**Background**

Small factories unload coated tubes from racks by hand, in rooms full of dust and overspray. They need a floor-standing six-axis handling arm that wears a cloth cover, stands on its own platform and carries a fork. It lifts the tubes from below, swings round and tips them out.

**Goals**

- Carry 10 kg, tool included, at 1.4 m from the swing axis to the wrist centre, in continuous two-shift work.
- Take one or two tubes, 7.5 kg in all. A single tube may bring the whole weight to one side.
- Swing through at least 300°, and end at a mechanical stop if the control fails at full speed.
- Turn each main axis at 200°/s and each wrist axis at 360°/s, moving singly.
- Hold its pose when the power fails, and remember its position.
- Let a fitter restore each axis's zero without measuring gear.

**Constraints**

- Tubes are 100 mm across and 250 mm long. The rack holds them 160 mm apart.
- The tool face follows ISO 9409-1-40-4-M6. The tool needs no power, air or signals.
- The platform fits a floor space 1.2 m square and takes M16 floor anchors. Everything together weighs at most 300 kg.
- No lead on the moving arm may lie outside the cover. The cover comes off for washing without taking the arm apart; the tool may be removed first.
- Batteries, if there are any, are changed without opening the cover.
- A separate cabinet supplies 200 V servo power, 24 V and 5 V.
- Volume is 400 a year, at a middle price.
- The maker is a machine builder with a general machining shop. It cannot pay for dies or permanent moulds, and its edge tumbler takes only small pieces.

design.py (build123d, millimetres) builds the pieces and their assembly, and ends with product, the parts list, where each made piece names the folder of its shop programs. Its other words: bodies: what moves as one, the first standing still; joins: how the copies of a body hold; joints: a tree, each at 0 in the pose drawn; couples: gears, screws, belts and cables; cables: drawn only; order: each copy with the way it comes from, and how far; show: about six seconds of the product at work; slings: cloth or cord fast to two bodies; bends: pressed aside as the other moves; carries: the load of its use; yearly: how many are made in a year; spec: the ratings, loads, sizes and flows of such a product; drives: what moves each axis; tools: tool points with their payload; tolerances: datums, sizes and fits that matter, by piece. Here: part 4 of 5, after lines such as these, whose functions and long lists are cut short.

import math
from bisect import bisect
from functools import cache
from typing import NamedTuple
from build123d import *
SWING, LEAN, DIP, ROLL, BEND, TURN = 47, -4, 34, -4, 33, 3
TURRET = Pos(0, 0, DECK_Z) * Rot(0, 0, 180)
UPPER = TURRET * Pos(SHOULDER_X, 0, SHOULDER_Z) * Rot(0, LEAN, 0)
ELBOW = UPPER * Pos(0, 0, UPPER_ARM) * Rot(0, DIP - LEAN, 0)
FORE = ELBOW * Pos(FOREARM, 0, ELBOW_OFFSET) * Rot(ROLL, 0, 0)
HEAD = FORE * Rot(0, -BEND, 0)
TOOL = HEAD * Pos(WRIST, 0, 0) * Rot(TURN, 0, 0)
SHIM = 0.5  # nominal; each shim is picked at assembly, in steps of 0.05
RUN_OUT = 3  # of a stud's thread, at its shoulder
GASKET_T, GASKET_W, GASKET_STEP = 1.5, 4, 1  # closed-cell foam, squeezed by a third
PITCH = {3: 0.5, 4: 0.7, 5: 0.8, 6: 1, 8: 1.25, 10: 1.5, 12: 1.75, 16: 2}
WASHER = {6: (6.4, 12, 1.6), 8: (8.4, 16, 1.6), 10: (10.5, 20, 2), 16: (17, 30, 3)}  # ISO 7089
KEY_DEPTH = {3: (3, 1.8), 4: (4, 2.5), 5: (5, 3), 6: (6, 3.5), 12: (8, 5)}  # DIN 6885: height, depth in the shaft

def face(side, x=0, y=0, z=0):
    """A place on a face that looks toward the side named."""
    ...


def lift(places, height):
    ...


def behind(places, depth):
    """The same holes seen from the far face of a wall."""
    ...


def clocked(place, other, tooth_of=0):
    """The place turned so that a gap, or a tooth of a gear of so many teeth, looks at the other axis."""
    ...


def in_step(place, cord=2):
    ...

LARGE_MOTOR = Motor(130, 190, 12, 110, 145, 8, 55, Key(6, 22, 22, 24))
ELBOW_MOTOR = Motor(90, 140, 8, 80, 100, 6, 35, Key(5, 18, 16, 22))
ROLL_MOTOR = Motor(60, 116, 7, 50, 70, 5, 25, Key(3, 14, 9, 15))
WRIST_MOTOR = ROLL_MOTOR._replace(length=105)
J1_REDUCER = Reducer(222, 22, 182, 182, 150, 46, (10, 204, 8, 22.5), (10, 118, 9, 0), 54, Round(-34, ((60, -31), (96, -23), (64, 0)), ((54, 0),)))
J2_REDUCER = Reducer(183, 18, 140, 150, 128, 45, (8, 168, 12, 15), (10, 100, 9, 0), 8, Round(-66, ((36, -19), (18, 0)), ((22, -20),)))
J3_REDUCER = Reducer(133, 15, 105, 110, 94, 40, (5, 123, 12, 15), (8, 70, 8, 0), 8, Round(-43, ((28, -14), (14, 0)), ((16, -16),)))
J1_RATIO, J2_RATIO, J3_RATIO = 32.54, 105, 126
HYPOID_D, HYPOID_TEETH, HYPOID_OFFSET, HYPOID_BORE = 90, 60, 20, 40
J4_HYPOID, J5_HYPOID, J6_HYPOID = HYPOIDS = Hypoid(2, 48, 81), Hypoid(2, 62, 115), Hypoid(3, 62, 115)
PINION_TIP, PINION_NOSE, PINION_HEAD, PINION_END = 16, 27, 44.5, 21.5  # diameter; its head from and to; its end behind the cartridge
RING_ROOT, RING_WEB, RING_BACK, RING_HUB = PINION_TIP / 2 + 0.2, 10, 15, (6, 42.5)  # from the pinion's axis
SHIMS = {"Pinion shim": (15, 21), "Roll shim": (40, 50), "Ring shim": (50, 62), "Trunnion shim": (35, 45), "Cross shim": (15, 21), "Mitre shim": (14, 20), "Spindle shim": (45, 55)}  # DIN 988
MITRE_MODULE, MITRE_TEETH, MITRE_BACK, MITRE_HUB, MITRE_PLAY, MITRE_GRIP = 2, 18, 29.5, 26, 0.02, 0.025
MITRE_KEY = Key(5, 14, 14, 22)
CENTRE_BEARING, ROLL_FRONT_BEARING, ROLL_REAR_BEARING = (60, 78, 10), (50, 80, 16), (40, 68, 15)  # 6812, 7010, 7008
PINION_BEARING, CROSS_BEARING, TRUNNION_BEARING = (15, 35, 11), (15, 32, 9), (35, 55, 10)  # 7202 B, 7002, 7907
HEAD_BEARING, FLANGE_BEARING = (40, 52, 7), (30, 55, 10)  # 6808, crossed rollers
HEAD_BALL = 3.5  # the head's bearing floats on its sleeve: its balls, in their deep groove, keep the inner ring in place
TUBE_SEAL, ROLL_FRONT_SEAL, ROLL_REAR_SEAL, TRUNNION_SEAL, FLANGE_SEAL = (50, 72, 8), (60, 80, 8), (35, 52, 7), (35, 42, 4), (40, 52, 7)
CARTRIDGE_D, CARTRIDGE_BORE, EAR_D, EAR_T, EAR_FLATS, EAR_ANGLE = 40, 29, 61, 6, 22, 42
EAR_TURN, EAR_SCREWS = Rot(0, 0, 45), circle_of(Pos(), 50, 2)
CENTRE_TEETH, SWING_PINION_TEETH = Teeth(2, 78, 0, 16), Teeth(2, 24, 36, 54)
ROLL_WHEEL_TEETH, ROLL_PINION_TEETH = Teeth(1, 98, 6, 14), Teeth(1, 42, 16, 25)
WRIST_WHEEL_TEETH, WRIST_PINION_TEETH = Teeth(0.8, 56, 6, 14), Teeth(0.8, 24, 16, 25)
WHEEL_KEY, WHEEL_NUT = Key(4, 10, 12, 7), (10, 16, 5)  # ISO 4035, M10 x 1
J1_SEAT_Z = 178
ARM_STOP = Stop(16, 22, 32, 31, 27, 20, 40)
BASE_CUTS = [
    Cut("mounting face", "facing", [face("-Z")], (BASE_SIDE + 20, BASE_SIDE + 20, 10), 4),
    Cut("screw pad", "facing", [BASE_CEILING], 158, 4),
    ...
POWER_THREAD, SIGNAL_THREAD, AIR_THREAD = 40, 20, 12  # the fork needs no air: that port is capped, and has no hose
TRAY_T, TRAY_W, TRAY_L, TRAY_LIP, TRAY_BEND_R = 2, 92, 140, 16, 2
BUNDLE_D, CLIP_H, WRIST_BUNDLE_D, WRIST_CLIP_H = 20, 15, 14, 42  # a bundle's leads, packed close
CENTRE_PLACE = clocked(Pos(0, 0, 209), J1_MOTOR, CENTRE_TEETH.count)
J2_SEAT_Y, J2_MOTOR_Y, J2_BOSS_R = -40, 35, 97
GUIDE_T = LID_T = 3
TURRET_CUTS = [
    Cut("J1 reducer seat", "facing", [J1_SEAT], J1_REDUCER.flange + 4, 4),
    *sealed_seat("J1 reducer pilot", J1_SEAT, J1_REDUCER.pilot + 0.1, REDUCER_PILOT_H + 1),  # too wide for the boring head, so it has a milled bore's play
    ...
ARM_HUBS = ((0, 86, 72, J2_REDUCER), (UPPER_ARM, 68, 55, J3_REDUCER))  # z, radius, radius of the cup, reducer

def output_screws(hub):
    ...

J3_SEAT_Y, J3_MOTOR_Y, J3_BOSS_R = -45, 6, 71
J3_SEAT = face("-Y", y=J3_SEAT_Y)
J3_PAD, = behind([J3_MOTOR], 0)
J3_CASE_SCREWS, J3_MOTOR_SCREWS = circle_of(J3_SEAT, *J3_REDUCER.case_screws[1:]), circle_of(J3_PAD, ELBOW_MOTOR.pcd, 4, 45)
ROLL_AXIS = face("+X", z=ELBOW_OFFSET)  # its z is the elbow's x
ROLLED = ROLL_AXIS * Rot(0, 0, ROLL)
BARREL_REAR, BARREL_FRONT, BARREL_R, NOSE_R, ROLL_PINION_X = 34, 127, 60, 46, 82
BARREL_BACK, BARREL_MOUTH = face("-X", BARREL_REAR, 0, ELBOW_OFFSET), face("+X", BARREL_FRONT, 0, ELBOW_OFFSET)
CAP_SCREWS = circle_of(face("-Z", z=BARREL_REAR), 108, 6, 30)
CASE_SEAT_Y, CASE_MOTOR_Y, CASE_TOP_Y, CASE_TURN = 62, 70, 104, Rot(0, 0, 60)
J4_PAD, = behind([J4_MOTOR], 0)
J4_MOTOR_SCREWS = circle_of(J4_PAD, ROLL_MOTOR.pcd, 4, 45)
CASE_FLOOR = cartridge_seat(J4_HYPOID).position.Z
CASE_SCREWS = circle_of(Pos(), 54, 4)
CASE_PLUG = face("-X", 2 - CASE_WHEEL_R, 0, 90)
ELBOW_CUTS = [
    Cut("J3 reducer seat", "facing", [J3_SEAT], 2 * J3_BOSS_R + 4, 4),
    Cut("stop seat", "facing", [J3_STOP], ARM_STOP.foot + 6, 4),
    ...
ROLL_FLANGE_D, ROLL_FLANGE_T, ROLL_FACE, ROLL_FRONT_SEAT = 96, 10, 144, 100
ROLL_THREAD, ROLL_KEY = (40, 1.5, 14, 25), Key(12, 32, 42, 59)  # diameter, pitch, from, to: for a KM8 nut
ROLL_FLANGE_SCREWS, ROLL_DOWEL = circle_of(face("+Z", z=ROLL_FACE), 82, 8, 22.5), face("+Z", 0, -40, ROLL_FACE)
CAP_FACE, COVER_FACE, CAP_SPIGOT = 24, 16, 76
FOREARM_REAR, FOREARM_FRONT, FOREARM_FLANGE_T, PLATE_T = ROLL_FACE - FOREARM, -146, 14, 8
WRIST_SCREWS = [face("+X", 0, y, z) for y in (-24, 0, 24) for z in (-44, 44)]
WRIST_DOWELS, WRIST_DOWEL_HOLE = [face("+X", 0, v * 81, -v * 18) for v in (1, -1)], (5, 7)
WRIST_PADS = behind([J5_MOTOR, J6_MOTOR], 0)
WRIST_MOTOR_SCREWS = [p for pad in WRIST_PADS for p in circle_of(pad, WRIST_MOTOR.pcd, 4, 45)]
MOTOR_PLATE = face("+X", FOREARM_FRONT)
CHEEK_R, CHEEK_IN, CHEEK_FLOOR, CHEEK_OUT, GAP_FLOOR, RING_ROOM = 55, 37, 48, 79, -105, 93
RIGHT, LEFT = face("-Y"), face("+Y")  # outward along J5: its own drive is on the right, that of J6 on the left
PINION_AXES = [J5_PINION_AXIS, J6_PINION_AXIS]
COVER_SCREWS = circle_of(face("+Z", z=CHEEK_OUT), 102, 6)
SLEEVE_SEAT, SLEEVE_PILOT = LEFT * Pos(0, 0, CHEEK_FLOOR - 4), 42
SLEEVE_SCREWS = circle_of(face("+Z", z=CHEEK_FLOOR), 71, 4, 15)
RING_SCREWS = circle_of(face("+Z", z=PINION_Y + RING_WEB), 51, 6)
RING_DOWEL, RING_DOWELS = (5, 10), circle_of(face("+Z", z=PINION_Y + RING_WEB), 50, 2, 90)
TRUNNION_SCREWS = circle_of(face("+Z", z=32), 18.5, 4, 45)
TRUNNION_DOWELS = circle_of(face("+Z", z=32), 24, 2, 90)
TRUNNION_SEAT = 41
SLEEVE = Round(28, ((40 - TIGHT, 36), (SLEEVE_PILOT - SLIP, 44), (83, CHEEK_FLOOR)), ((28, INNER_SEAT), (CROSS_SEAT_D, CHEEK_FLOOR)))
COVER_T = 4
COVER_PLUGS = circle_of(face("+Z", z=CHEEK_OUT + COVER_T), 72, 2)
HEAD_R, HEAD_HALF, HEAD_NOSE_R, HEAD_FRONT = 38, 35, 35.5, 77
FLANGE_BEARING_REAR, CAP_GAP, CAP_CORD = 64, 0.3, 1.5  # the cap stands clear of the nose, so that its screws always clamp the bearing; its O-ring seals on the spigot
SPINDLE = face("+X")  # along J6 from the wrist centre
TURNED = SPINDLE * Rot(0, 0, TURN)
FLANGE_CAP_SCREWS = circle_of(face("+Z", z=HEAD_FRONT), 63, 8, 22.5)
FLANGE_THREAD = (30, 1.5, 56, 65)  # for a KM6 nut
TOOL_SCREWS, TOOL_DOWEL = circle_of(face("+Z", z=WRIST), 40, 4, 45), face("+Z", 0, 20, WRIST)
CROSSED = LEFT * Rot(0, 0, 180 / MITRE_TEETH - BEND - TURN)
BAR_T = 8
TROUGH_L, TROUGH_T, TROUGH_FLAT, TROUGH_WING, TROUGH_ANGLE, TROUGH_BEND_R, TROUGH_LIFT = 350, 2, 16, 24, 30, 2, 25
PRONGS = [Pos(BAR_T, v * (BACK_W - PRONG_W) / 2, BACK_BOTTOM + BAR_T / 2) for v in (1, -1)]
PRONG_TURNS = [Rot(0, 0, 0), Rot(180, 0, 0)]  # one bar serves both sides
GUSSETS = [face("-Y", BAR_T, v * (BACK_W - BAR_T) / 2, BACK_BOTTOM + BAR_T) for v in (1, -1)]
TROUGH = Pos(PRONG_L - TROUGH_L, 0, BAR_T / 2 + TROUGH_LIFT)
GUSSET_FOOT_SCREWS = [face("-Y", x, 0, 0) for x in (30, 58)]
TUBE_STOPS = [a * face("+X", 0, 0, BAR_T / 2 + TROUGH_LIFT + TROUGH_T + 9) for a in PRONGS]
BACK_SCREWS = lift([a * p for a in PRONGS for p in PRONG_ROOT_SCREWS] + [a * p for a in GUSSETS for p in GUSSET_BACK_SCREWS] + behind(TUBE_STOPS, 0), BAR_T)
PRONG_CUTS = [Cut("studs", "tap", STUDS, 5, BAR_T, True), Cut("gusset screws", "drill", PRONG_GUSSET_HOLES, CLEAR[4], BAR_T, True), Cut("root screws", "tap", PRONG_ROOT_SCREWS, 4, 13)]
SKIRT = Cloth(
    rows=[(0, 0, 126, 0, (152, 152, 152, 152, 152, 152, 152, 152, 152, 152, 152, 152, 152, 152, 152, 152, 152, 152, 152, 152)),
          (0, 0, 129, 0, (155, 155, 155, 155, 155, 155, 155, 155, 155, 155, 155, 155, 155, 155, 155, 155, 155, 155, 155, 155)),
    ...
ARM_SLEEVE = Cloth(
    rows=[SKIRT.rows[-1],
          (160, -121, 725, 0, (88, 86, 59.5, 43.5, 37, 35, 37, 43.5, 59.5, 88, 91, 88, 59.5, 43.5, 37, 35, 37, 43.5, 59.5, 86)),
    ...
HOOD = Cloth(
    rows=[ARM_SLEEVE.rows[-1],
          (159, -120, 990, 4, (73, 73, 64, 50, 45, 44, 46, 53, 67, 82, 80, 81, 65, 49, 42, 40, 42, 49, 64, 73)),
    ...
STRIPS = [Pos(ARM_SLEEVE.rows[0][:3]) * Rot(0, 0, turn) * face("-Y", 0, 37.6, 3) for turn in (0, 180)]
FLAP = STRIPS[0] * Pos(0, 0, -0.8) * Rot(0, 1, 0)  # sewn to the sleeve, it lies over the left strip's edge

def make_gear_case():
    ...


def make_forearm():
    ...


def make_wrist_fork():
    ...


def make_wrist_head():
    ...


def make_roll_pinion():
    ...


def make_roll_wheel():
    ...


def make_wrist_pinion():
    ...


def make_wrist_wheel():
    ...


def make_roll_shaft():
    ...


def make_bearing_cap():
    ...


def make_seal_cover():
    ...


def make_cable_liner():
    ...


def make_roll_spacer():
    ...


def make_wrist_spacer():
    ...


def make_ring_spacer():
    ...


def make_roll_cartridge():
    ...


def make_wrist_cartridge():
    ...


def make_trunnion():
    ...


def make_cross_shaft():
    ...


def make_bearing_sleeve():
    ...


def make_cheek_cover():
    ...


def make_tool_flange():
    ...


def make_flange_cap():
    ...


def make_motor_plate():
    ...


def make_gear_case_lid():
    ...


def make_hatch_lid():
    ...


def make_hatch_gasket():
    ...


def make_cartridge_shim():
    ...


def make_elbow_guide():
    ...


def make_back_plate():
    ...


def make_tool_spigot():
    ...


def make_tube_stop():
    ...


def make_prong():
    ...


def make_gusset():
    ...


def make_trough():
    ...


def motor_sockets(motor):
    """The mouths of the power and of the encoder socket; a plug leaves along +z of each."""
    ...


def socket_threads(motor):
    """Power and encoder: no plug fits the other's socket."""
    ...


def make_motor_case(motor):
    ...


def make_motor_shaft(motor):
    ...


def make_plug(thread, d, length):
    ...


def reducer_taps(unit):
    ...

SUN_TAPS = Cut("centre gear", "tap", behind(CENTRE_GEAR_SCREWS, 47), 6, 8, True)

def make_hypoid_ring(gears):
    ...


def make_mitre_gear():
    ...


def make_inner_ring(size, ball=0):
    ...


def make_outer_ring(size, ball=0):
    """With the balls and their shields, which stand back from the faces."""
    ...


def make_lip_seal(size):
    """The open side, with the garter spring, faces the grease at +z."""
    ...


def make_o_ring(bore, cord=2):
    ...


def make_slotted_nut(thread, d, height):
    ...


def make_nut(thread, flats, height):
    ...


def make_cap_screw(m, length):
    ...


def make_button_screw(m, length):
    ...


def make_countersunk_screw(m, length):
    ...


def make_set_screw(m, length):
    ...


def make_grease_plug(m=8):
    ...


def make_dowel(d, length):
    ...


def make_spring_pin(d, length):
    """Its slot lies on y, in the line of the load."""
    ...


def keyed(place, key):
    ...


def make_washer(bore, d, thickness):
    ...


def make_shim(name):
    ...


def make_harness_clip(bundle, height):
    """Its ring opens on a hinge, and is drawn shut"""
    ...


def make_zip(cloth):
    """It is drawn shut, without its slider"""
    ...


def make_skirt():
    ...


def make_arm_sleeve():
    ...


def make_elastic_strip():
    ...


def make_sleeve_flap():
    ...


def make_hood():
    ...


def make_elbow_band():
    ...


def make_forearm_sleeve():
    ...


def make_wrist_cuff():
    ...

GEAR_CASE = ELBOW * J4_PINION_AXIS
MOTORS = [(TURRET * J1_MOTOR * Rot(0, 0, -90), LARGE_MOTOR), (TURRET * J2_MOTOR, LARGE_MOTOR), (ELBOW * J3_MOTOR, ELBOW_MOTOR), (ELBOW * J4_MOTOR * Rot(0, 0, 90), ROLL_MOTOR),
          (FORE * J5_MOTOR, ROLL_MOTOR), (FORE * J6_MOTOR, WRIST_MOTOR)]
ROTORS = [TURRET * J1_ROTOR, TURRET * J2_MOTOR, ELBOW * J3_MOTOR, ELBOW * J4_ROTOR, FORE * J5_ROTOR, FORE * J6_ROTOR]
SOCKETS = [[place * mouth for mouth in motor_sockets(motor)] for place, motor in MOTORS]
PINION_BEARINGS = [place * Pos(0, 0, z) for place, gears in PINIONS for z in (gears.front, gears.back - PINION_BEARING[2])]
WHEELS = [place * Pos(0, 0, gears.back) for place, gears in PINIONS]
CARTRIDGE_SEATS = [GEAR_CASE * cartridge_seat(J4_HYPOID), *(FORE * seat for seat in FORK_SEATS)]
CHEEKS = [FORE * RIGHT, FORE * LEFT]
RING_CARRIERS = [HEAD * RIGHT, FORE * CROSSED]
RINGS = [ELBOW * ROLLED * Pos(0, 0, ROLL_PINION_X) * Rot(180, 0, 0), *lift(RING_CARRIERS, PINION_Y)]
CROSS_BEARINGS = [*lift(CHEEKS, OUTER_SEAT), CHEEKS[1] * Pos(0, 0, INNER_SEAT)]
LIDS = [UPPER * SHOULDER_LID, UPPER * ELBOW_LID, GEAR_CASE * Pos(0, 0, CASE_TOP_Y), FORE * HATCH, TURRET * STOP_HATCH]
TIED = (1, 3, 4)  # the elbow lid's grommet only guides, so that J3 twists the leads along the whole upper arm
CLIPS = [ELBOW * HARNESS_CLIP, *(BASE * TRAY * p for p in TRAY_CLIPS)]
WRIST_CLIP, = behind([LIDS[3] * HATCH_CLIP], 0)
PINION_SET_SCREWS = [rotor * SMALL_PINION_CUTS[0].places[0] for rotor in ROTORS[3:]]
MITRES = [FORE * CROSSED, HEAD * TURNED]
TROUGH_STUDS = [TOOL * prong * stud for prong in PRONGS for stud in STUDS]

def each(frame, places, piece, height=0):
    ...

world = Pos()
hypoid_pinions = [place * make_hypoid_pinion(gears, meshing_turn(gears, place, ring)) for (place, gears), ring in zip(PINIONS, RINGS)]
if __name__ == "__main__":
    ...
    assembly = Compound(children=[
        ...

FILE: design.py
        *each(UPPER, output_screws(ARM_HUBS[1]), make_cap_screw(8, 30), WASHER[8][2]),  # J3 output screw
        *each(UPPER, output_screws(ARM_HUBS[1]), make_washer(*WASHER[8])),  # J3 output washer
        ELBOW * in_step(J3_SEAT) * make_o_ring(J3_REDUCER.pilot),  # J3 case O-ring-1
        MOTORS[2][0] * make_motor_case(ELBOW_MOTOR),  # Elbow motor-1
        ROTORS[2] * make_motor_shaft(ELBOW_MOTOR),  # Elbow motor shaft-1
        keyed(ROTORS[2], ELBOW_MOTOR.key),  # Elbow motor key-1
        *each(ELBOW, J3_MOTOR_SCREWS, make_cap_screw(6, 20), ELBOW_MOTOR.flange),  # Elbow motor screw
        ELBOW * in_step(J3_PAD) * make_o_ring(ELBOW_MOTOR.pilot),  # Elbow motor O-ring-1

        GEAR_CASE * make_gear_case(),  # Gear case-1
        LIDS[2] * make_gear_case_lid(),  # Gear case lid-1
        *each(GEAR_CASE, CASE_SCREWS, make_cap_screw(5, 25), CASE_FLOOR),  # Gear case screw
        in_step(GEAR_CASE * Pos(0, 0, CASE_SEAT_Y), 1.5) * make_o_ring(CARTRIDGE_D, 1.5),  # Gear case O-ring-1
        *each(world, [place for place, _ in MOTORS[3:5]], make_motor_case(ROLL_MOTOR)),  # Roll motor
        *each(world, ROTORS[3:5], make_motor_shaft(ROLL_MOTOR)),  # Roll motor shaft
        *each(ELBOW, J4_MOTOR_SCREWS, make_cap_screw(5, 16), ROLL_MOTOR.flange),  # Roll motor screw
        ROTORS[3] * make_roll_pinion(),  # Roll pinion-1
        WHEELS[0] * make_roll_wheel(),  # Roll wheel-1
        hypoid_pinions[0],  # J4 hypoid pinion-1
        RINGS[0] * make_hypoid_ring(J4_HYPOID),  # J4 ring gear-1
        PINION_BEARINGS[0] * Pos(0, 0, PINION_BEARING[2]) * make_roll_spacer(),  # Roll spacer-1
        GEAR_CASE * EAR_TURN * make_roll_cartridge(),  # Roll cartridge-1
        ELBOW * ROLLED * make_roll_shaft(),  # Roll shaft-1
        keyed(ELBOW * ROLLED, ROLL_KEY),  # Roll key-1
        ELBOW * ROLLED * Pos(0, 0, CAP_FACE + ROLL_REAR_BEARING[2]) * make_shim("Roll shim"),  # Roll shim-1
        ELBOW * ROLLED * Pos(0, 0, ROLL_FRONT_SEAT - SHIM) * make_shim("Ring shim"),  # Ring shim-1
        ELBOW * ROLLED * make_ring_spacer(),  # Ring spacer-1
        ELBOW * ROLLED * Pos(0, 0, 15) * make_slotted_nut(40, 58, 9),  # Roll nut-1
        ELBOW * ROLLED * make_cable_liner(),  # Cable liner-1
        *each(ELBOW * ROLLED, ROLL_FLANGE_SCREWS, make_cap_screw(6, 25), FOREARM_FLANGE_T + WASHER[6][2]),  # Forearm screw
        *each(ELBOW * ROLLED, ROLL_FLANGE_SCREWS, make_washer(*WASHER[6]), FOREARM_FLANGE_T),  # Forearm washer
        ELBOW * ROLL_AXIS * Pos(0, 0, ROLL_FRONT_SEAT) * make_inner_ring(ROLL_FRONT_BEARING),  # Roll front bearing inner-1
        ELBOW * ROLL_AXIS * Pos(0, 0, ROLL_FRONT_SEAT) * make_outer_ring(ROLL_FRONT_BEARING),  # Roll front bearing outer-1
        ELBOW * ROLL_AXIS * Pos(0, 0, CAP_FACE) * make_inner_ring(ROLL_REAR_BEARING),  # Roll rear bearing inner-1
        ELBOW * ROLL_AXIS * Pos(0, 0, CAP_FACE) * make_outer_ring(ROLL_REAR_BEARING),  # Roll rear bearing outer-1
        ELBOW * ROLL_AXIS * face("-Z", z=126) * make_lip_seal(ROLL_FRONT_SEAL),  # Roll front seal-1
        ELBOW * ROLL_AXIS * Pos(0, 0, 5) * make_lip_seal(ROLL_REAR_SEAL),  # Roll rear seal-1
        ELBOW * ROLL_AXIS * make_bearing_cap(),  # Bearing cap-1
        ELBOW * in_step(BARREL_BACK, 1.5) * make_o_ring(96, 1.5),  # Bearing cap O-ring-1
        ELBOW * ROLL_AXIS * make_seal_cover(),  # Seal cover-1
        ELBOW * ROLL_AXIS * in_step(Pos(0, 0, CAP_FACE), 1.5) * make_o_ring(CAP_SPIGOT, 1.5),  # Seal cover O-ring-1
        ELBOW * ROLL_AXIS * Pos(0, 0, COVER_FACE - GUIDE_T) * make_elbow_guide(),  # Elbow guide-1
        *each(world, CLIPS, make_harness_clip(BUNDLE_D, CLIP_H)),  # Harness clip
        WRIST_CLIP * make_harness_clip(WRIST_BUNDLE_D, WRIST_CLIP_H),  # Wrist clip-1
        *each(world, behind(CLIPS[1:], TRAY_T) + behind([WRIST_CLIP], LID_T), make_nut(8, 13, 4)),  # Clip nut
        *[ELBOW * ROLL_AXIS * p * Pos(0, 0, BARREL_REAR - COVER_FACE + GUIDE_T * (k in (2, 3))) * make_cap_screw(5, 30) for k, p in enumerate(CAP_SCREWS)],  # Bearing cap screw

        FORE * make_forearm(),  # Forearm-1
        LIDS[3] * make_hatch_lid(),  # Hatch lid-1
        LIDS[3] * Pos(0, 0, -GASKET_STEP) * make_hatch_gasket(),  # Hatch gasket-1
        FORE * MOTOR_PLATE * make_motor_plate(),  # Motor plate-1
        MOTORS[5][0] * make_motor_case(WRIST_MOTOR),  # Wrist motor-1
        ROTORS[5] * make_motor_shaft(WRIST_MOTOR),  # Wrist motor shaft-1
        *each(FORE, WRIST_MOTOR_SCREWS, make_cap_screw(5, 14), WRIST_MOTOR.flange),  # Wrist motor screw
        *each(world, [in_step(pad, 1.5) for pad in (ELBOW * J4_PAD, *(FORE * p for p in WRIST_PADS))], make_o_ring(WRIST_MOTOR.pilot, 1.5)),  # Small motor O-ring
        *[keyed(rotor, WRIST_MOTOR.key) for rotor in ROTORS[3:]],  # Small motor key
        *each(world, ROTORS[4:], make_wrist_pinion()),  # Wrist pinion
        *each(world, PINION_SET_SCREWS, make_set_screw(3, 4)),  # Pinion set screw
        *each(world, WHEELS[1:], make_wrist_wheel()),  # Wrist wheel
        *[keyed(wheel, WHEEL_KEY) for wheel in WHEELS],  # Wheel key
        *each(world, WHEELS, make_washer(*WASHER[10]), WRIST_WHEEL_TEETH.end),  # Wheel washer
        *each(world, WHEELS, make_nut(*WHEEL_NUT), WRIST_WHEEL_TEETH.end + WASHER[10][2]),  # Wheel nut
        *each(world, PINION_BEARINGS, make_inner_ring(PINION_BEARING)),  # Pinion bearing inner
        *each(world, PINION_BEARINGS, make_outer_ring(PINION_BEARING)),  # Pinion bearing outer
        *each(world, PINION_BEARINGS[2::2], make_wrist_spacer(), PINION_BEARING[2]),  # Wrist spacer
        *each(world, PINION_BEARINGS[1::2], make_shim("Pinion shim"), -SHIM),  # Pinion shim
        *each(FORE, [axis * EAR_TURN for axis in PINION_AXES], make_wrist_cartridge()),  # Wrist cartridge
        *each(world, CARTRIDGE_SEATS, make_cartridge_shim()),  # Cartridge shim
        *each(world, [seat * p for seat in CARTRIDGE_SEATS for p in EAR_SCREWS], make_cap_screw(5, 16), SHIM + EAR_T),  # Cartridge screw
        hypoid_pinions[1],  # J5 hypoid pinion-1
        hypoid_pinions[2],  # J6 hypoid pinion-1
        RINGS[1] * make_hypoid_ring(J5_HYPOID),  # J5 ring gear-1
        RINGS[2] * make_hypoid_ring(J6_HYPOID),  # J6 ring gear-1
        *each(world, [c * p for c in RING_CARRIERS for p in RING_SCREWS], make_countersunk_screw(4, 10), RING_BACK - RING_WEB),  # Ring gear screw
        *each(world, [c * p for c in RING_CARRIERS for p in RING_DOWELS], make_spring_pin(*RING_DOWEL), -5.2),  # Ring gear dowel
        FORE * make_wrist_fork(),  # Wrist fork-1
        *each(FORE, WRIST_SCREWS, make_cap_screw(5, 50), GAP_FLOOR - 2),  # Wrist screw
        *each(FORE, WRIST_DOWELS, make_dowel(5, 20), FOREARM_FRONT - 6),  # Wrist dowel
        *each(world, CHEEKS, make_cheek_cover()),  # Cheek cover
        *each(world, [in_step(c, 1.5) for c in CHEEKS], make_o_ring(RING_ROOM, 1.5), CHEEK_OUT),  # Cheek O-ring
        *each(world, [c * p for c in CHEEKS for p in COVER_SCREWS], make_button_screw(3, 10), COVER_T),  # Cover screw
        *each(world, [c * p for c in CHEEKS for p in COVER_PLUGS] + [GEAR_CASE * CASE_PLUG], make_grease_plug(6)),  # Cheek plug
        FORE * LEFT * make_bearing_sleeve(),  # Bearing sleeve-1
        *each(FORE * LEFT, SLEEVE_SCREWS, make_countersunk_screw(4, 10)),  # Sleeve screw
        FORE * in_step(SLEEVE_SEAT, 1.5) * make_o_ring(SLEEVE_PILOT, 1.5),  # Sleeve O-ring-1
        FORE * CROSSED * make_cross_shaft(),  # Cross shaft-1
        *each(world, CROSS_BEARINGS, make_inner_ring(CROSS_BEARING)),  # Cross bearing inner
        *each(world, CROSS_BEARINGS, make_outer_ring(CROSS_BEARING)),  # Cross bearing outer
        *each(world, CROSS_BEARINGS, make_shim("Cross shim"), CROSS_BEARING[2]),  # Cross shim

        HEAD * make_wrist_head(),  # Wrist head-1
        HEAD * RIGHT * make_trunnion(),  # Trunnion-1
        *each(HEAD * RIGHT, TRUNNION_SCREWS, make_cap_screw(6, 40), 28),  # Trunnion screw
        *each(HEAD * RIGHT, TRUNNION_DOWELS, make_dowel(6, 24), -12),  # Trunnion dowel
        CHEEKS[0] * Pos(0, 0, TRUNNION_SEAT) * make_inner_ring(TRUNNION_BEARING),  # Trunnion bearing inner-1
        CHEEKS[0] * Pos(0, 0, TRUNNION_SEAT) * make_outer_ring(TRUNNION_BEARING),  # Trunnion bearing outer-1
        CHEEKS[0] * Pos(0, 0, TRUNNION_SEAT + TRUNNION_BEARING[2]) * make_shim("Trunnion shim"),  # Trunnion shim-1
        CHEEKS[0] * Pos(0, 0, 36.7) * make_lip_seal(TRUNNION_SEAL),  # Trunnion seal-1
        CHEEKS[1] * Pos(0, 0, SLEEVE.start) * make_inner_ring(HEAD_BEARING, HEAD_BALL),  # Head bearing inner-1
        CHEEKS[1] * Pos(0, 0, SLEEVE.start) * make_outer_ring(HEAD_BEARING, HEAD_BALL),  # Head bearing outer-1
        *each(world, MITRES, make_mitre_gear()),  # Mitre gear
        *[keyed(mitre, MITRE_KEY) for mitre in MITRES],  # Mitre key
        MITRES[0] * Pos(0, 0, MITRE_BACK) * make_shim("Mitre shim"),  # Mitre shim-1
        HEAD * SPINDLE * Pos(0, 0, FLANGE_BEARING_REAR - SHIM) * make_shim("Spindle shim"),  # Spindle shim-1
        HEAD * TURNED * make_tool_flange(),  # Tool flange-1
        HEAD * TURNED * Pos(0, 0, 57) * make_slotted_nut(30, 45, 7),  # Flange nut-1
        HEAD * SPINDLE * Pos(0, 0, FLANGE_BEARING_REAR) * make_inner_ring(FLANGE_BEARING),  # Flange bearing inner-1
        HEAD * SPINDLE * Pos(0, 0, FLANGE_BEARING_REAR) * make_outer_ring(FLANGE_BEARING),  # Flange bearing outer-1
        HEAD * SPINDLE * make_flange_cap(),  # Flange cap-1
        HEAD * SPINDLE * face("-Z", z=83) * make_lip_seal(FLANGE_SEAL),  # Flange seal-1
        *each(HEAD * SPINDLE, FLANGE_CAP_SCREWS, make_cap_screw(3, 12), 6),  # Flange cap screw
        HEAD * SPINDLE * Pos(0, 0, HEAD_FRONT - 1) * make_o_ring(FLANGE_BEARING[1], CAP_CORD),  # Flange cap O-ring-1
        *each(world, [pair[0] for pair in SOCKETS[:2]], make_plug(32, 37, 34)),  # Motor plug
        SOCKETS[2][0] * make_plug(17, 21, 34),  # Elbow plug-1
        *each(world, [pair[1] for pair in SOCKETS[:3]], make_plug(12, 15, 34)),  # Encoder plug
        *each(world, [pair[0] for pair in SOCKETS[3:]], make_plug(15, 18, 14)),  # Small plug
        *each(world, [pair[1] for pair in SOCKETS[3:]], make_plug(10, 13, 14)),  # Small encoder plug

        TOOL * SPINDLE * make_back_plate(),  # Back plate-1
        TOOL * SPINDLE * make_tool_spigot(),  # Tool spigot-1
        *each(HEAD * TURNED, TOOL_SCREWS, make_cap_screw(6, 16), BAR_T),  # Tool screw
        HEAD * TURNED * TOOL_DOWEL * Pos(0, 0, -5) * make_dowel(6, 12),  # Tool dowel-1
        *each(TOOL, [a * b for a, b in zip(PRONGS, PRONG_TURNS)], make_prong()),  # Prong
        *each(TOOL, GUSSETS, make_gusset()),  # Gusset
        *each(TOOL, BACK_SCREWS, make_cap_screw(4, 20)),  # Fork screw
        *each(TOOL, [a * p for a in GUSSETS for p in GUSSET_FOOT_SCREWS], make_button_screw(4, 20), BAR_T),  # Gusset screw
        *each(TOOL, [a * TROUGH for a in PRONGS], make_trough()),  # Trough
        *each(world, TROUGH_STUDS, make_button_screw(5, 35), TROUGH_LIFT + TROUGH_T),  # Trough screw
        *each(world, lift(TROUGH_STUDS, TROUGH_LIFT - 4.7) + TROUGH_STUDS, make_nut(5, 8, 4.7)),  # Trough nut
        *each(TOOL, TUBE_STOPS, make_tube_stop()),  # Tube stop

        TURRET * make_skirt(),  # Skirt-1
        TURRET * make_arm_sleeve(),  # Arm sleeve-1
        *each(TURRET, STRIPS, make_elastic_strip()),  # Elastic strip
        TURRET * FLAP * make_sleeve_flap(),  # Sleeve flap-1
        TURRET * make_hood(),  # Hood-1
        TURRET * make_elbow_band(),  # Elbow band-1
        TURRET * make_forearm_sleeve(),  # Forearm sleeve-1
        TURRET * make_wrist_cuff(),  # Wrist cuff-1
        TURRET * make_zip(SKIRT),  # Skirt zip-1
        TURRET * make_zip(ARM_SLEEVE),  # Arm sleeve zip-1
        TURRET * make_zip(HOOD),  # Hood zip-1
    ])


# ================================================================ product
def at(place):
    return [round(v, 3) for v in place.position]


def way(place, sign=1):
    return [round(sign * v, 6) for v in Plane(place).z_dir]


def one(*names):
    return [name + "-1" for name in names]


def many(name, count, first=1):
    return [f"{name}-{first + k}" for k in range(count)]


def rings(bearing, *numbers):
    return [f"{bearing} {ring}-{n}" for n in numbers or (1,) for ring in ("inner", "outer")]


def thread(place, d, pitch, length, male=False):
    return {"male": male, "d": d, "pitch": pitch, "from": at(place), "to": at(place * Pos(0, 0, -length))}


def threads_of(cut):
    return [thread(place, cut.size, PITCH[cut.size], cut.depth) for place in cut.places]


def made(material, finish, *names):
    return {name: {"folder": name.lower().replace(" ", "_"), "material": material, "finish": finish} for name in names}


def bought(what, material, finish, grams, threads=None):
    return {"bought": what, "material": material, "finish": finish, "grams": grams, **({"threads": threads} if threads else {})}


def motor_pieces(name, motor, rating, case_grams, rotor_grams):
    what = f"AC servo motor 200 V {rating}, with 24 V spring brake, and an absolute encoder that also reads its thermal protector"
    sockets = [thread(mouth, d, 1, 7) for mouth, d in zip(motor_sockets(motor), socket_threads(motor))]
    return {name: bought(what, "aluminium", "black paint", case_grams, sockets), name + " shaft": bought(what, "steel", "bright steel", rotor_grams)}


def reducer_pieces(joint, unit, what, grams, input_threads=None):
    return {f"{joint} reducer case": bought(what, "alloy steel", "grey steel", grams[0]),
            f"{joint} reducer output": bought(what, "alloy steel", "bright steel", grams[1], threads_of(reducer_taps(unit))),
            f"{joint} reducer input": bought(what, "alloy steel", "bright steel", grams[2], input_threads)}


def hypoid_pieces(joint, gears, fixing, ring_grams, pinion_grams):
    what = f"hypoid reducer set, lapped pinion and {fixing} ring gear, {HYPOID_TEETH} to {gears.starts} teeth, 60 N m, 150 N m peak"
    return {f"{joint} ring gear": bought(what, "hardened steel", "bright steel", ring_grams),
            f"{joint} hypoid pinion": bought(what, "hardened steel", "bright steel", pinion_grams, [thread(Pos(0, 0, gears.back + PINION_END), WHEEL_NUT[0], 1, 8, True)])}


def bearing_pieces(name, kind, size, grams):
    what = f"{kind} {size[0]} x {size[1]} x {size[2]}"
    return {f"{name} inner": bought(what, "bearing steel", "ground steel", round(0.4 * grams)), f"{name} outer": bought(what, "bearing steel", "ground steel", round(0.6 * grams))}


def plug_piece(what, d, finish, grams):
    return bought(what, "brass", finish, grams, [thread(Pos(), d, 1, 6, True)])


def socket_piece(what, d, grams, pitch=1):
    return bought(what, "brass", "nickel", grams, [thread(Pos(), d, 1.5, 12, True), thread(Pos(0, 0, 12), d - 4, pitch, 9)])


SCREWS = {
    "Base bolt": "ISO4762 M16x35", "Base washer": "ISO7089 M16", "Tube screw": "ISO4762 M5x12", "Panel screw": "ISO7380 M5x12", "Tray screw": "ISO7380 M4x6", "Board screw": "ISO7380 M3x6",
    "Battery screw": "ISO7380 M4x8", "Terminal screw": "ISO7380 M3x8", "J1 case screw": "ISO4762 M10x40",
    "J1 output screw": "ISO4762 M10x40", "Centre gear screw": "ISO4762 M6x16", "Large motor screw": "ISO4762 M8x25", "Swing pinion set screw": "ISO4026 M6x8",
    "Guide screw": "ISO7380 M5x10", "J2 case screw": "ISO4762 M8x30", "J2 output screw": "ISO4762 M10x35", "Lid screw": "ISO7380 M4x8", "J3 case screw": "ISO4762 M5x25",
    "J3 output screw": "ISO4762 M8x30", "Elbow motor screw": "ISO4762 M6x20", "Gear case screw": "ISO4762 M5x25", "Roll motor screw": "ISO4762 M5x16",
    "Forearm screw": "ISO4762 M6x25", "Bearing cap screw": "ISO4762 M5x30", "Wrist motor screw": "ISO4762 M5x14", "Pinion set screw": "ISO4026 M3x4",
    "Cartridge screw": "ISO4762 M5x16", "Ring gear screw": "ISO10642 M4x10", "Wrist screw": "ISO4762 M5x50", "Cover screw": "ISO7380 M3x10",
    "Sleeve screw": "ISO10642 M4x10", "Trunnion screw": "ISO4762 M6x40", "Flange cap screw": "ISO4762 M3x12"}
BRIGHT_PARTS = {
    "Earth screw": "ISO4762 M5x16", "Earth nut": "ISO4032 M5", "Earth lug screw": "ISO4762 M5x8", "Clinch nut": "CLINCH M3", "J2 output washer": "ISO7089 M10", "J3 output washer": "ISO7089 M8",
    "Tool screw": "ISO4762 M6x16", "Fork screw": "ISO4762 M4x20", "Trough screw": "ISO7380 M5x35", "Gusset screw": "ISO7380 M4x20", "Trough nut": "ISO4032 M5",
    "Wheel washer": "ISO7089 M10", "Forearm washer": "ISO7089 M6", "Clip nut": "ISO4035 M8",
    "Base dowel": "ISO2338 10x30", "Wheel nut": "ISO4035 M10x1", "Wrist dowel": "ISO2338 5x20", "Trunnion dowel": "ISO2338 6x24", "Tool dowel": "ISO2338 6x12", "Standoff": "STANDOFF M3x6"}
O_RINGS = {"J1 case": "182x2", "J1 output": "98x2", "J2 case": "140x2", "J3 case": "105x2", "Large motor": "110x2", "Elbow motor": "80x2",
           "Gear case": "40x1.5", "Bearing cap": "96x1.5", "Cheek": "93x1.5", "Tube": "50x2", "Small motor": "50x1.5", "Seal cover": "76x1.5", "Sleeve": "42x1.5", "Flange cap": "55x1.5"}
KEYS = {"Large motor key": LARGE_MOTOR.key, "Elbow motor key": ELBOW_MOTOR.key, "Small motor key": WRIST_MOTOR.key, "Wheel key": WHEEL_KEY, "Roll key": ROLL_KEY, "Mitre key": MITRE_KEY}
LIP_SEALS = {"Tube seal": TUBE_SEAL, "Roll front seal": ROLL_FRONT_SEAL, "Roll rear seal": ROLL_REAR_SEAL, "Trunnion seal": TRUNNION_SEAL, "Flange seal": FLANGE_SEAL}
YELLOW = "#e8e010"

pieces = {
    **made("mild steel S235", "#a9b0a6 paint", "Deck", "Leg", "Anchor tab"),
    **made("ductile iron", "black paint", "Base"),
    **made("ductile iron", YELLOW + " paint", "Turret"),
    **made("aluminium A356", YELLOW + " paint", "Upper arm", "Elbow housing", "Gear case", "Forearm", "Wrist fork", "Wrist head"),  # the foundry heat treats them to T6
    **made("case-hardening steel 16MnCr5", "steel", "Centre gear", "Swing pinion", "Roll pinion", "Roll wheel", "Wrist pinion", "Wrist wheel"),
    **made("alloy steel 42CrMo4", "blackened steel", "Roll shaft", "Trunnion", "Cross shaft", "Tool flange", "Shoulder stop", "Arm stop"),
    **made("structural steel S355", "blackened steel", "Swing stop"),
    **made("steel C45", "blackened steel", "Cable tube", "Roll spacer", "Wrist spacer", "Ring spacer", "Roll cartridge", "Wrist cartridge", "Bearing sleeve", "Flange cap", "Tool spigot"),
    **made("aluminium 6061-T6", "aluminium", "Bearing cap", "Seal cover", "Cheek cover", "Motor plate", "Back plate", "Prong", "Gusset", "Tube stop"),
    **made("aluminium 5052-H32", "aluminium", "Trough"),
    **made("aluminium 5052-H32", YELLOW + " paint", "Shoulder lid", "Elbow lid", "Gear case lid", "Hatch lid", "Stop cover"),
    **made("mild steel S235", "black paint", "Connector panel", "Shoulder guide"),
    **made("foam", "black foam", "Panel gasket", "Hatch gasket"),
    **made("steel DC01", "zinc steel", "Board tray"),
    **made("steel DC01", "bright steel", "Cartridge shim"),
    **made("acetal (POM)", "black plastic", "Cable liner", "Elbow guide"),
    **made("FR4", "green plastic", "Encoder board"),
    **made("fabric", YELLOW + " fabric", "Skirt", "Arm sleeve", "Sleeve flap", "Hood", "Elbow band", "Forearm sleeve", "Wrist cuff"),
    **made("fabric", "#e2d8b0 fabric", "Elastic strip"),
    **motor_pieces("Large motor", LARGE_MOTOR, "1.8 kW, 5.7 N m, up to 4200 rpm", 6820, 680),
    **motor_pieces("Elbow motor", ELBOW_MOTOR, "750 W, 2.4 N m, up to 5000 rpm", 2900, 250),
    **motor_pieces("Roll motor", ROLL_MOTOR, "400 W, 1.27 N m, up to 5000 rpm", 1390, 60),
    **motor_pieces("Wrist motor", WRIST_MOTOR, "200 W, 0.64 N m, up to 5000 rpm", 1045, 55),
    **reducer_pieces("J1", J1_REDUCER, "hollow cycloidal reducer size 50C with main bearings, 32.54 to 1, 490 N m", (6600, 7200, 600), threads_of(SUN_TAPS)),
    **reducer_pieces("J2", J2_REDUCER, "cycloidal reducer size 60N with main bearings, 105 to 1, 600 N m", (3700, 4900, 300)),
    **reducer_pieces("J3", J3_REDUCER, "cycloidal reducer size 25N with main bearings, 126 to 1, 245 N m", (1500, 2200, 110)),
    **hypoid_pieces("J4", J4_HYPOID, "keyed", 555, 95),
    **hypoid_pieces("J5", J5_HYPOID, "screwed", 250, 155),
    **hypoid_pieces("J6", J6_HYPOID, "screwed", 250, 155),
    "Mitre gear": bought("case-hardened and ground mitre bevel gear, module 2, 18 teeth, bore 14 H7 with keyway, 15 N m, 35 N m peak", "hardened steel", "bright steel", 60),
    **bearing_pieces("Centre bearing", "thin section ball bearing", CENTRE_BEARING, 103),
    **bearing_pieces("Roll front bearing", "angular contact ball bearing", ROLL_FRONT_BEARING, 260),
    **bearing_pieces("Roll rear bearing", "angular contact ball bearing", ROLL_REAR_BEARING, 190),
    **bearing_pieces("Pinion bearing", "angular contact ball bearing 7202 B, 40 degrees, C 8.8 kN,", PINION_BEARING, 45),
    **bearing_pieces("Cross bearing", "angular contact ball bearing", CROSS_BEARING, 30),
    **bearing_pieces("Trunnion bearing", "angular contact ball bearing", TRUNNION_BEARING, 75),
    **bearing_pieces("Head bearing", "sealed thin section ball bearing", HEAD_BEARING, 33),
    **bearing_pieces("Flange bearing", "crossed roller bearing", FLANGE_BEARING, 120),
    **{name: bought(f"rotary shaft seal {d} x {outside} x {width}, type A, nbr", "rubber", "black rubber", round((outside ** 2 - d ** 2) * width / 580)) for name, (d, outside, width) in LIP_SEALS.items()},
    **{name: {"bought": f"parallel key DIN6885 A {k.width} x {KEY_DEPTH[k.width][0]} x {k.length}", "material": "steel C45", "finish": "steel"} for name, k in KEYS.items()},
    **{name + " O-ring": {"bought": "ORING " + size} for name, size in O_RINGS.items()},
    **{name: {"bought": size, "finish": "blackened steel"} for name, size in SCREWS.items()},
    **{name: {"bought": size} for name, size in BRIGHT_PARTS.items()},
    "Link dowel": bought("diamond dowel pin 6 x 20, hardened and ground, shank p6, head 5.96", "hardened steel", "ground steel", 3.5),
    "Ring gear dowel": bought("slotted spring pin ISO 8752 5 x 10, heavy duty, 17.54 kN", "spring steel", "oiled spring steel", 0.9),
    "Roll nut": bought("slotted lock nut KM8, M40x1.5", "steel", "steel", 85, [thread(Pos(0, 0, 9), *ROLL_THREAD[:2], 9)]),
    "Flange nut": bought("slotted lock nut KM6, M30x1.5", "steel", "steel", 43, [thread(Pos(0, 0, 7), *FLANGE_THREAD[:2], 7)]),
    "Arm buffer": bought("polyurethane buffer bush 40 x 20 x 30", "TPU", "#b04020 plastic", 34),
    "Grommet": bought("slit rubber grommet with collar, for a 40 mm hole, 40 x 20, 3 mm panel", "rubber", "black rubber", 11),
    "Cable tie": bought("nylon harness tie, 4.8 wide, 220 N, drawn round 24 mm", "PA6", "black plastic", 1.5),
    **{name: bought(f"rubber-lined cable clip, hinged, with M8 stud, closes to {d - 1} mm", "steel", "zinc steel", grams, [thread(Pos(), 8, PITCH[8], 8, True)])
       for name, d, grams in (("Harness clip", BUNDLE_D, 20), ("Wrist clip", WRIST_BUNDLE_D, 38))},
    **{cloth + " zip": bought("open-ended coil zip size 5 on polyester tape, 1100 mm", "fabric", YELLOW + " fabric", grams)  # one zip, drawn in three lengths
       for cloth, grams in (("Skirt", 15), ("Arm sleeve", 7), ("Hood", 2))},
    "Tube bush": bought("rubber end bush for a 42 mm conduit", "rubber", "black rubber", 4),
    "Toothed washer": bought("toothed lock washer DIN6798 A 5.3", "spring steel", "zinc steel", 0.3),
    "Earth lug": bought("crimp ring terminal M5, bent 90 degrees, 2.5 mm2", "copper", "tin", 1),
    **{name: bought(f"shim ring DIN988 {d} x {outside} x {SHIM}", "steel", "bright steel", round((outside ** 2 - d ** 2) / 325, 1))
       for name, (d, outside) in SHIMS.items()},
    "Cheek plug": bought("screw plug M6 with sealing collar, hexagon socket", "steel", "zinc steel", 3, [thread(Pos(), 6, PITCH[6], 6, True)]),
    "Power socket": socket_piece("round panel socket M40, keyed, 500 V, 7 pins of 40 A and 14 of 16 A", POWER_THREAD, 130),
    "Signal socket": socket_piece("round panel socket M20, keyed, 17 pins, 60 V 3 A", SIGNAL_THREAD, 35),
    "Air port": socket_piece("bulkhead union M12, port M8", AIR_THREAD, 16, PITCH[8]),
    "Grease port": {**socket_piece("bulkhead union M12 for a 6 mm grease line, port M8", AIR_THREAD, 16, PITCH[8]), "finish": "brass"},
    "Grease fitting": plug_piece("straight push-in fitting M6 for a 6 mm grease line", 6, "brass", 7),
    **{name: bought(f"hex lock nut M{d}x1.5", "brass", "nickel", d // 6, [thread(Pos(0, 0, high), d, 1.5, high)])
       for name, d, high in (("Power socket nut", POWER_THREAD, 5), ("Signal socket nut", SIGNAL_THREAD, 3), ("Air port nut", AIR_THREAD, 2.8))},
    "Power cable plug": plug_piece("round cable plug, keyed, 500 V, 7 pins of 40 A and 14 of 16 A", POWER_THREAD - 4, "nickel", 150),
    "Signal cable plug": plug_piece("round cable plug, keyed, 17 pins, 60 V 3 A", SIGNAL_THREAD - 4, "nickel", 45),
    "Motor plug": plug_piece("motor and brake cable plug M32, keyed, 630 V, 4 pins of 46 A and 2 of 13 A", 32, "nickel", 110),
    "Elbow plug": plug_piece("motor and brake cable plug M17, keyed, 6 pins, 630 V 20 A", 17, "nickel", 45),
    "Encoder plug": plug_piece("encoder cable plug M12, keyed, 8 pins, 30 V 2 A", 12, "nickel", 20),
    "Small plug": plug_piece("motor and brake cable plug M15, keyed, 6 pins, 630 V 14 A", 15, "nickel", 18),
    "Small encoder plug": plug_piece("encoder cable plug M10, keyed, 6 pins, 30 V 2 A", 10, "nickel", 8),
    **{name: bought("screw plug M8 with sealing collar, hexagon socket", "steel", "zinc steel", 5, [thread(Pos(), 8, PITCH[8], 8, True)]) for name in ("Grease plug", "Air port cap")},
    "Battery box": bought("panel battery holder with sealed drawer and 4 AA cells, 6 V", "ABS", "black plastic", 125),
    "Terminal block": bought("push-in distribution terminal block, three rails of 10 ways, 2.5 mm2, 500 V 24 A", "PA6", "grey plastic", 45),
}
pieces["Prong"]["threads"] = threads_of(PRONG_CUTS[0])
pieces["Arm stop"]["threads"] = [thread(Pos(0, 0, -RUN_OUT), ARM_STOP.thread, PITCH[ARM_STOP.thread], ARM_STOP.stud - RUN_OUT, True)]

for name, cuts in (("Base", BASE_CUTS), ("Turret", TURRET_CUTS), ("Elbow housing", ELBOW_CUTS)):
    pieces[name]["threads"] = [tapped for cut in cuts if cut.kind == "tap" for tapped in threads_of(cut)]

bodies = {
    "base": one("Deck", "Base", "J1 reducer output"),
    "turret": [*one("Turret", "J1 reducer case", "J1 case O-ring", "Centre bearing outer", "Tube seal", "J2 reducer case", "J2 case O-ring", "Arm buffer", "Shoulder stop", "Stop cover"),
               *many("Shoulder guide", 2), *many("Grommet", 2, 3), *many("Cable tie", 2, 2), *many("J1 case screw", 8), *many("Large motor", 2), *many("Large motor screw", 8), *many("Large motor O-ring", 2),
               *many("Grease plug", 2), *many("Guide screw", 4), *many("J2 case screw", 12), *many("Motor plug", 2), *many("Encoder plug", 2), *many("Link dowel", 2, 2), *many("Lid screw", 2, 23),
               *one("Skirt", "Skirt zip")],
    "centre gear": [*one("Centre gear", "J1 reducer input", "Centre bearing inner"), *many("Centre gear screw", 6)],
    "J1 rotor": one("Large motor shaft", "Large motor key", "Swing pinion", "Swing pinion set screw"),
    "J2 rotor": ["Large motor shaft-2", "Large motor key-2", "J2 reducer input-1"],
    "upper arm": [*one("Upper arm", "J2 reducer output", "J3 reducer output", "Shoulder lid", "Elbow lid", "Cable tie"), *many("Grommet", 2), *many("Lid screw", 12),
                  *many("J2 output screw", 9), *many("J3 output screw", 8), *many("J2 output washer", 9), *many("J3 output washer", 8), "Earth lug-3", "Toothed washer-3", "Earth lug screw-2",
                  *many("Grease plug", 2, 3), *many("Link dowel", 2, 4), *one("Arm sleeve", "Arm sleeve zip", "Sleeve flap"), *many("Elastic strip", 2)],
    "elbow": [*one("Elbow housing", "J3 reducer case", "J3 case O-ring", "Elbow motor", "Elbow motor O-ring", "Gear case", "Gear case lid", "Gear case O-ring", "Roll motor",
                   "Roll front bearing outer", "Roll rear bearing outer", "Roll front seal", "Roll rear seal", "Bearing cap", "Bearing cap O-ring", "Seal cover", "Elbow guide",
                   "Roll cartridge", "Cartridge shim", "Arm stop", "Harness clip", "Small motor O-ring", "Seal cover O-ring", "Elbow plug", "Small plug", "Small encoder plug"),
              "Arm buffer-2", "Encoder plug-3", "Link dowel-6", "Cheek plug-5", *many("J3 case screw", 12), *many("Elbow motor screw", 4), *many("Gear case screw", 4),
              *many("Lid screw", 6, 13), *many("Roll motor screw", 4), *many("Bearing cap screw", 6), *many("Grease plug", 3, 5), *many("Pinion bearing outer", 2),
              *many("Cartridge screw", 2), *one("Hood", "Hood zip", "Elbow band")],
    "J3 rotor": one("Elbow motor shaft", "Elbow motor key", "J3 reducer input"),
    "J4 rotor": one("Roll motor shaft", "Small motor key", "Roll pinion", "Pinion set screw"),
    "J4 pinion": [*one("J4 hypoid pinion", "Roll spacer", "Roll wheel", "Wheel key", "Wheel washer", "Wheel nut", "Pinion shim"), *many("Pinion bearing inner", 2)],
    "forearm": [*one("Forearm", "Roll shaft", "J4 ring gear", "Roll key", "Roll nut", "Cable liner", "Roll front bearing inner", "Roll rear bearing inner", "Hatch lid", "Motor plate",
                     "Wrist fork", "Bearing sleeve", "Trunnion bearing outer", "Trunnion seal", "Head bearing inner", "Sleeve O-ring", "Hatch gasket",
                     "Roll shim", "Ring shim", "Ring spacer", "Wrist motor", "Wrist clip"), "Cross bearing outer-3", "Roll motor-2", "Clip nut-3", "Link dowel-7",
                *many("Cross shim", 2), *many("Small motor O-ring", 2, 2), *many("Forearm screw", 8), *many("Forearm washer", 8), *many("Lid screw", 4, 19), *many("Wrist motor screw", 8),
                *many("Pinion bearing outer", 4, 3), *many("Wrist cartridge", 2), *many("Cartridge shim", 2, 2), *many("Cartridge screw", 4, 3),
                *many("Wrist screw", 6), *many("Wrist dowel", 2), *many("Cheek cover", 2), *many("Cheek O-ring", 2), *many("Cover screw", 12), *many("Cheek plug", 4),
                *many("Sleeve screw", 4), *many("Cross bearing inner", 2), *many("Small plug", 2, 2), *many("Small encoder plug", 2, 2), "Forearm sleeve-1"],
    "J5 rotor": ["Roll motor shaft-2", "Small motor key-2", "Wrist pinion-1", "Pinion set screw-2"],
    "J6 rotor": ["Wrist motor shaft-1", "Small motor key-3", "Wrist pinion-2", "Pinion set screw-3"],
    "J5 pinion": ["J5 hypoid pinion-1", "Wrist spacer-1", "Wrist wheel-1", "Wheel key-2", "Wheel washer-2", "Wheel nut-2", "Pinion shim-2", *many("Pinion bearing inner", 2, 3)],
    "J6 pinion": ["J6 hypoid pinion-1", "Wrist spacer-2", "Wrist wheel-2", "Wheel key-3", "Wheel washer-3", "Wheel nut-3", "Pinion shim-3", *many("Pinion bearing inner", 2, 5)],
    "cross shaft": [*one("Cross shaft", "J6 ring gear", "Mitre gear", "Mitre key", "Mitre shim"), "Cross bearing outer-2", "Cross bearing inner-3", "Cross shim-3",
                    *many("Ring gear screw", 6, 7), *many("Ring gear dowel", 2, 3)],
    "head": [*one("Wrist head", "Trunnion", "J5 ring gear", "Trunnion bearing inner", "Head bearing outer", "Cross bearing outer", "Flange bearing outer", "Flange cap", "Flange seal"),
             *many("Ring gear screw", 6), *many("Ring gear dowel", 2), *many("Trunnion screw", 4), *many("Trunnion dowel", 2), *many("Flange cap screw", 8),
             *one("Trunnion shim", "Spindle shim", "Flange cap O-ring", "Wrist cuff")],
    "flange": [*one("Tool flange", "Flange nut", "Flange bearing inner", "Back plate", "Tool dowel", "Tool spigot"), "Mitre gear-2", "Mitre key-2", *many("Tool screw", 4),
               *many("Prong", 2), *many("Gusset", 2), *many("Tube stop", 2), *many("Fork screw", 12), *many("Gusset screw", 4), *many("Trough", 2), *many("Trough screw", 6), *many("Trough nut", 12)],
}


def hinge(name, on, moves, place, travel=None, now=0):
    return {"name": name, "type": "hinge", "on": on, "moves": moves, "at": at(place), "axis": way(place), **({"range": [end - now for end in travel]} if travel else {})}


# Travel counts from the arm upright, the forearm level and the wrist straight; J2, J3 and J5 count forward and down.
# The controller ends J2 short of the deck, which the upper arm would meet at 130 degrees, and J4 before its leads are twisted too far. It also keeps elbow, forearm and fork clear of deck and floor, and the fork clear of the wrist.
joints = [
    hinge("J1", "base", "turret", TURRET * Pos(0, 0, J1_SEAT_Z), (-170, 170), SWING),
    hinge("J2", "turret", "upper arm", UPPER * LEFT * Pos(0, 0, J2_SEAT_Y), (-90, 120), LEAN),
    hinge("J3", "upper arm", "elbow", ELBOW * LEFT * Pos(0, 0, J3_SEAT_Y), (-195, 85), DIP - LEAN),
    hinge("J4", "elbow", "forearm", ELBOW * ROLL_AXIS * Pos(0, 0, 70), (-130, 130), ROLL),
    hinge("J5", "forearm", "head", FORE * LEFT, (-140, 140), -BEND),
    hinge("J6", "head", "flange", HEAD * SPINDLE * Pos(0, 0, 69), (-360, 360), TURN),
    hinge("centre gear", "turret", "centre gear", TURRET * CENTRE_PLACE),
    hinge("cross shaft", "head", "cross shaft", FORE * LEFT * Pos(0, 0, 50)),
    *(hinge(f"J{k + 4} pinion", on, f"J{k + 4} pinion", PINION_BEARINGS[2 * k]) for k, on in enumerate(("elbow", "forearm", "forearm"))),
    *(hinge(f"J{k + 1} rotor", on, f"J{k + 1} rotor", ROTORS[k]) for k, on in enumerate(("turret", "turret", "elbow", "elbow", "forearm", "forearm"))),
]
WRIST_SPUR_RATIO = WRIST_WHEEL_TEETH.count / WRIST_PINION_TEETH.count
couples = [
    {"follows": "centre gear", "drive": "J1", "ratio": -J1_RATIO, "between": ["J1 reducer input-1", "J1 reducer output-1"], "unit": True},
    {"follows": "J1 rotor", "drive": "centre gear", "ratio": CENTRE_TEETH.count / SWING_PINION_TEETH.count, "between": ["Swing pinion-1", "Centre gear-1"]},
    {"follows": "J2 rotor", "drive": "J2", "ratio": -J2_RATIO, "between": ["J2 reducer input-1", "J2 reducer output-1"], "unit": True},
    {"follows": "J3 rotor", "drive": "J3", "ratio": J3_RATIO, "between": ["J3 reducer input-1", "J3 reducer output-1"], "unit": True},
    {"follows": "J4 pinion", "drive": "J4", "ratio": HYPOID_TEETH / J4_HYPOID.starts, "between": ["J4 hypoid pinion-1", "J4 ring gear-1"], "unit": True},
    {"follows": "J4 rotor", "drive": "J4 pinion", "ratio": -ROLL_WHEEL_TEETH.count / ROLL_PINION_TEETH.count, "between": ["Roll pinion-1", "Roll wheel-1"]},
    {"follows": "J5 pinion", "drive": "J5", "ratio": HYPOID_TEETH / J5_HYPOID.starts, "between": ["J5 hypoid pinion-1", "J5 ring gear-1"], "unit": True},
    {"follows": "J5 rotor", "drive": "J5 pinion", "ratio": WRIST_SPUR_RATIO, "between": ["Wrist pinion-1", "Wrist wheel-1"]},
    {"follows": "cross shaft", "drive": "J6", "ratio": -1, "between": ["Mitre gear-1", "Mitre gear-2"]},
    {"follows": "J6 pinion", "drive": "cross shaft", "ratio": -HYPOID_TEETH / J6_HYPOID.starts, "between": ["J6 hypoid pinion-1", "J6 ring gear-1"], "unit": True},
    {"follows": "J6 rotor", "drive": "J6 pinion", "ratio": WRIST_SPUR_RATIO, "between": ["Wrist pinion-2", "Wrist wheel-2"]},
]
# Rated: motor torque x ratio x 0.8 for the cycloidal and 0.7 for the hypoid drives. Peak: three times that, or what the reducer bears.
drives = [{"joint": joint, "by": [f"{motor}-{n}", f"{motor} shaft-{n}"], "rated": rated, "peak": peak, "speed": speed, "brake": True} for joint, motor, n, rated, peak, speed in (
    ("J1", "Large motor", 1, 480, 1200, 230), ("J2", "Large motor", 2, 475, 1400, 225), ("J3", "Elbow motor", 1, 240, 610, 230),
    ("J4", "Roll motor", 1, 45, 90, 428), ("J5", "Roll motor", 2, 50, 93, 428), ("J6", "Wrist motor", 1, 12, 28, 630))]
drives[5]["with"] = "J5"

CARTRIDGES = ["Roll cartridge-1", *many("Wrist cartridge", 2)]
# The inner rings on the pinions, on the tool flange and on the roll shaft slide on, and their nuts clamp them.
# The outer rings of the centre bearing and of the cheek covers' bearings, and the inner rings of the trunnion's and the head's, slide too; shims preload the angular ones.
# Round dowels are m6 in H7 holes, drawn at their nominal size
PRESSED = [
    ("Centre bearing inner-1", "Centre gear-1"), ("Tube seal-1", "Turret-1"),
    ("Roll front bearing outer-1", "Elbow housing-1"), ("Roll front seal-1", "Elbow housing-1"),
    ("Roll rear bearing outer-1", "Bearing cap-1"), ("Roll rear seal-1", "Seal cover-1"), *((bush, "Cable tube-1") for bush in many("Tube bush", 2)),
    *((f"Pinion bearing outer-{k + 1}", CARTRIDGES[k // 2]) for k in range(6)),
    ("Swing stop-1", "Base-1"), ("Shoulder stop-1", "Turret-1"), ("Mitre gear-1", "Cross shaft-1"), ("Mitre gear-2", "Tool flange-1"), ("Tool spigot-1", "Back plate-1"),
    *zip(many("Link dowel", 7), one("Base", "Turret", "Turret", "Upper arm", "Upper arm", "Elbow housing", "Roll shaft")),
    *zip(many("Ring gear dowel", 4), one("Trunnion", "Trunnion", "Cross shaft", "Cross shaft")), *((dowel, "Deck-1") for dowel in many("Base dowel", 2)),
    ("Cross bearing outer-3", "Bearing sleeve-1"),
    ("Cross bearing inner-1", "Cheek cover-1"), ("Cross bearing inner-2", "Cheek cover-2"), ("Cross bearing inner-3", "Cross shaft-1"),
    ("Trunnion bearing outer-1", "Wrist fork-1"), ("Trunnion seal-1", "Wrist fork-1"),
    ("Head bearing outer-1", "Wrist head-1"),
    ("Flange seal-1", "Flange cap-1"), ("Tool dowel-1", "Tool flange-1"),
    *zip(many("Grommet", 4), one("Shoulder lid", "Elbow lid") + many("Shoulder guide", 2)),
    *((dowel, "Motor plate-1") for dowel in many("Wrist dowel", 2)), *((dowel, "Trunnion-1") for dowel in many("Trunnion dowel", 2)),
    *((clinched, "Board tray-1") for clinched in many("Standoff", 4) + many("Clinch nut", 2))]  # self-clinching: the sheet flows into a groove
SUIT = one("Skirt", "Arm sleeve", "Hood", "Elbow band", "Forearm sleeve", "Wrist cuff")
ZIPS = one("Skirt zip", "Arm sleeve zip", "Hood zip")
joins = [
    *([a, b, "press"] for a, b in PRESSED),
    *([f"Leg-{n}", other, "weld"] for n in range(1, 5) for other in ("Deck-1", f"Anchor tab-{n}")),  # MIG fillet welds
    *([strip, "Arm sleeve-1", "sew"] for strip in many("Elastic strip", 2) + one("Sleeve flap")),
    *([fastener, cloth, "sew"] for fastener, cloth in zip(ZIPS, SUIT)),
    *([buffer, post, "glue"] for buffer, post in zip(many("Arm buffer", 2), one("Shoulder stop", "Arm stop"))),
    *([tie, f"Grommet-{n}", "clamp"] for tie, n in zip(many("Cable tie", 3), TIED)),
    *([a, b, "sew"] for a, b in zip(SUIT, SUIT[1:])),
    ["Wrist cuff-1", "Flange cap-1", "press"],  # an elastic in the cuff's hem grips all round
]


def put(names, place=None, travel=40, sign=1):
    """A step: these come in along the place's z."""
    step = {"put": [names] if isinstance(names, str) else names}
    return step if place is None else {**step, "from": way(place, sign), "travel": travel}


def from_aside(name, axis, places, height):
    """A step for each copy round an axis: it comes in sideways, this far over its place."""
    return [{"put": [f"{name}-{k + 1}"], "path": [way(axis, height), way(clocked(axis, axis * place) * face("+X"), 150)]} for k, place in enumerate(places)]


def group(name, *steps):
    return {"group": name, "steps": list(steps)}


def reducer(joint):
    return [f"{joint} reducer {part}-1" for part in ("case", "output", "input")]
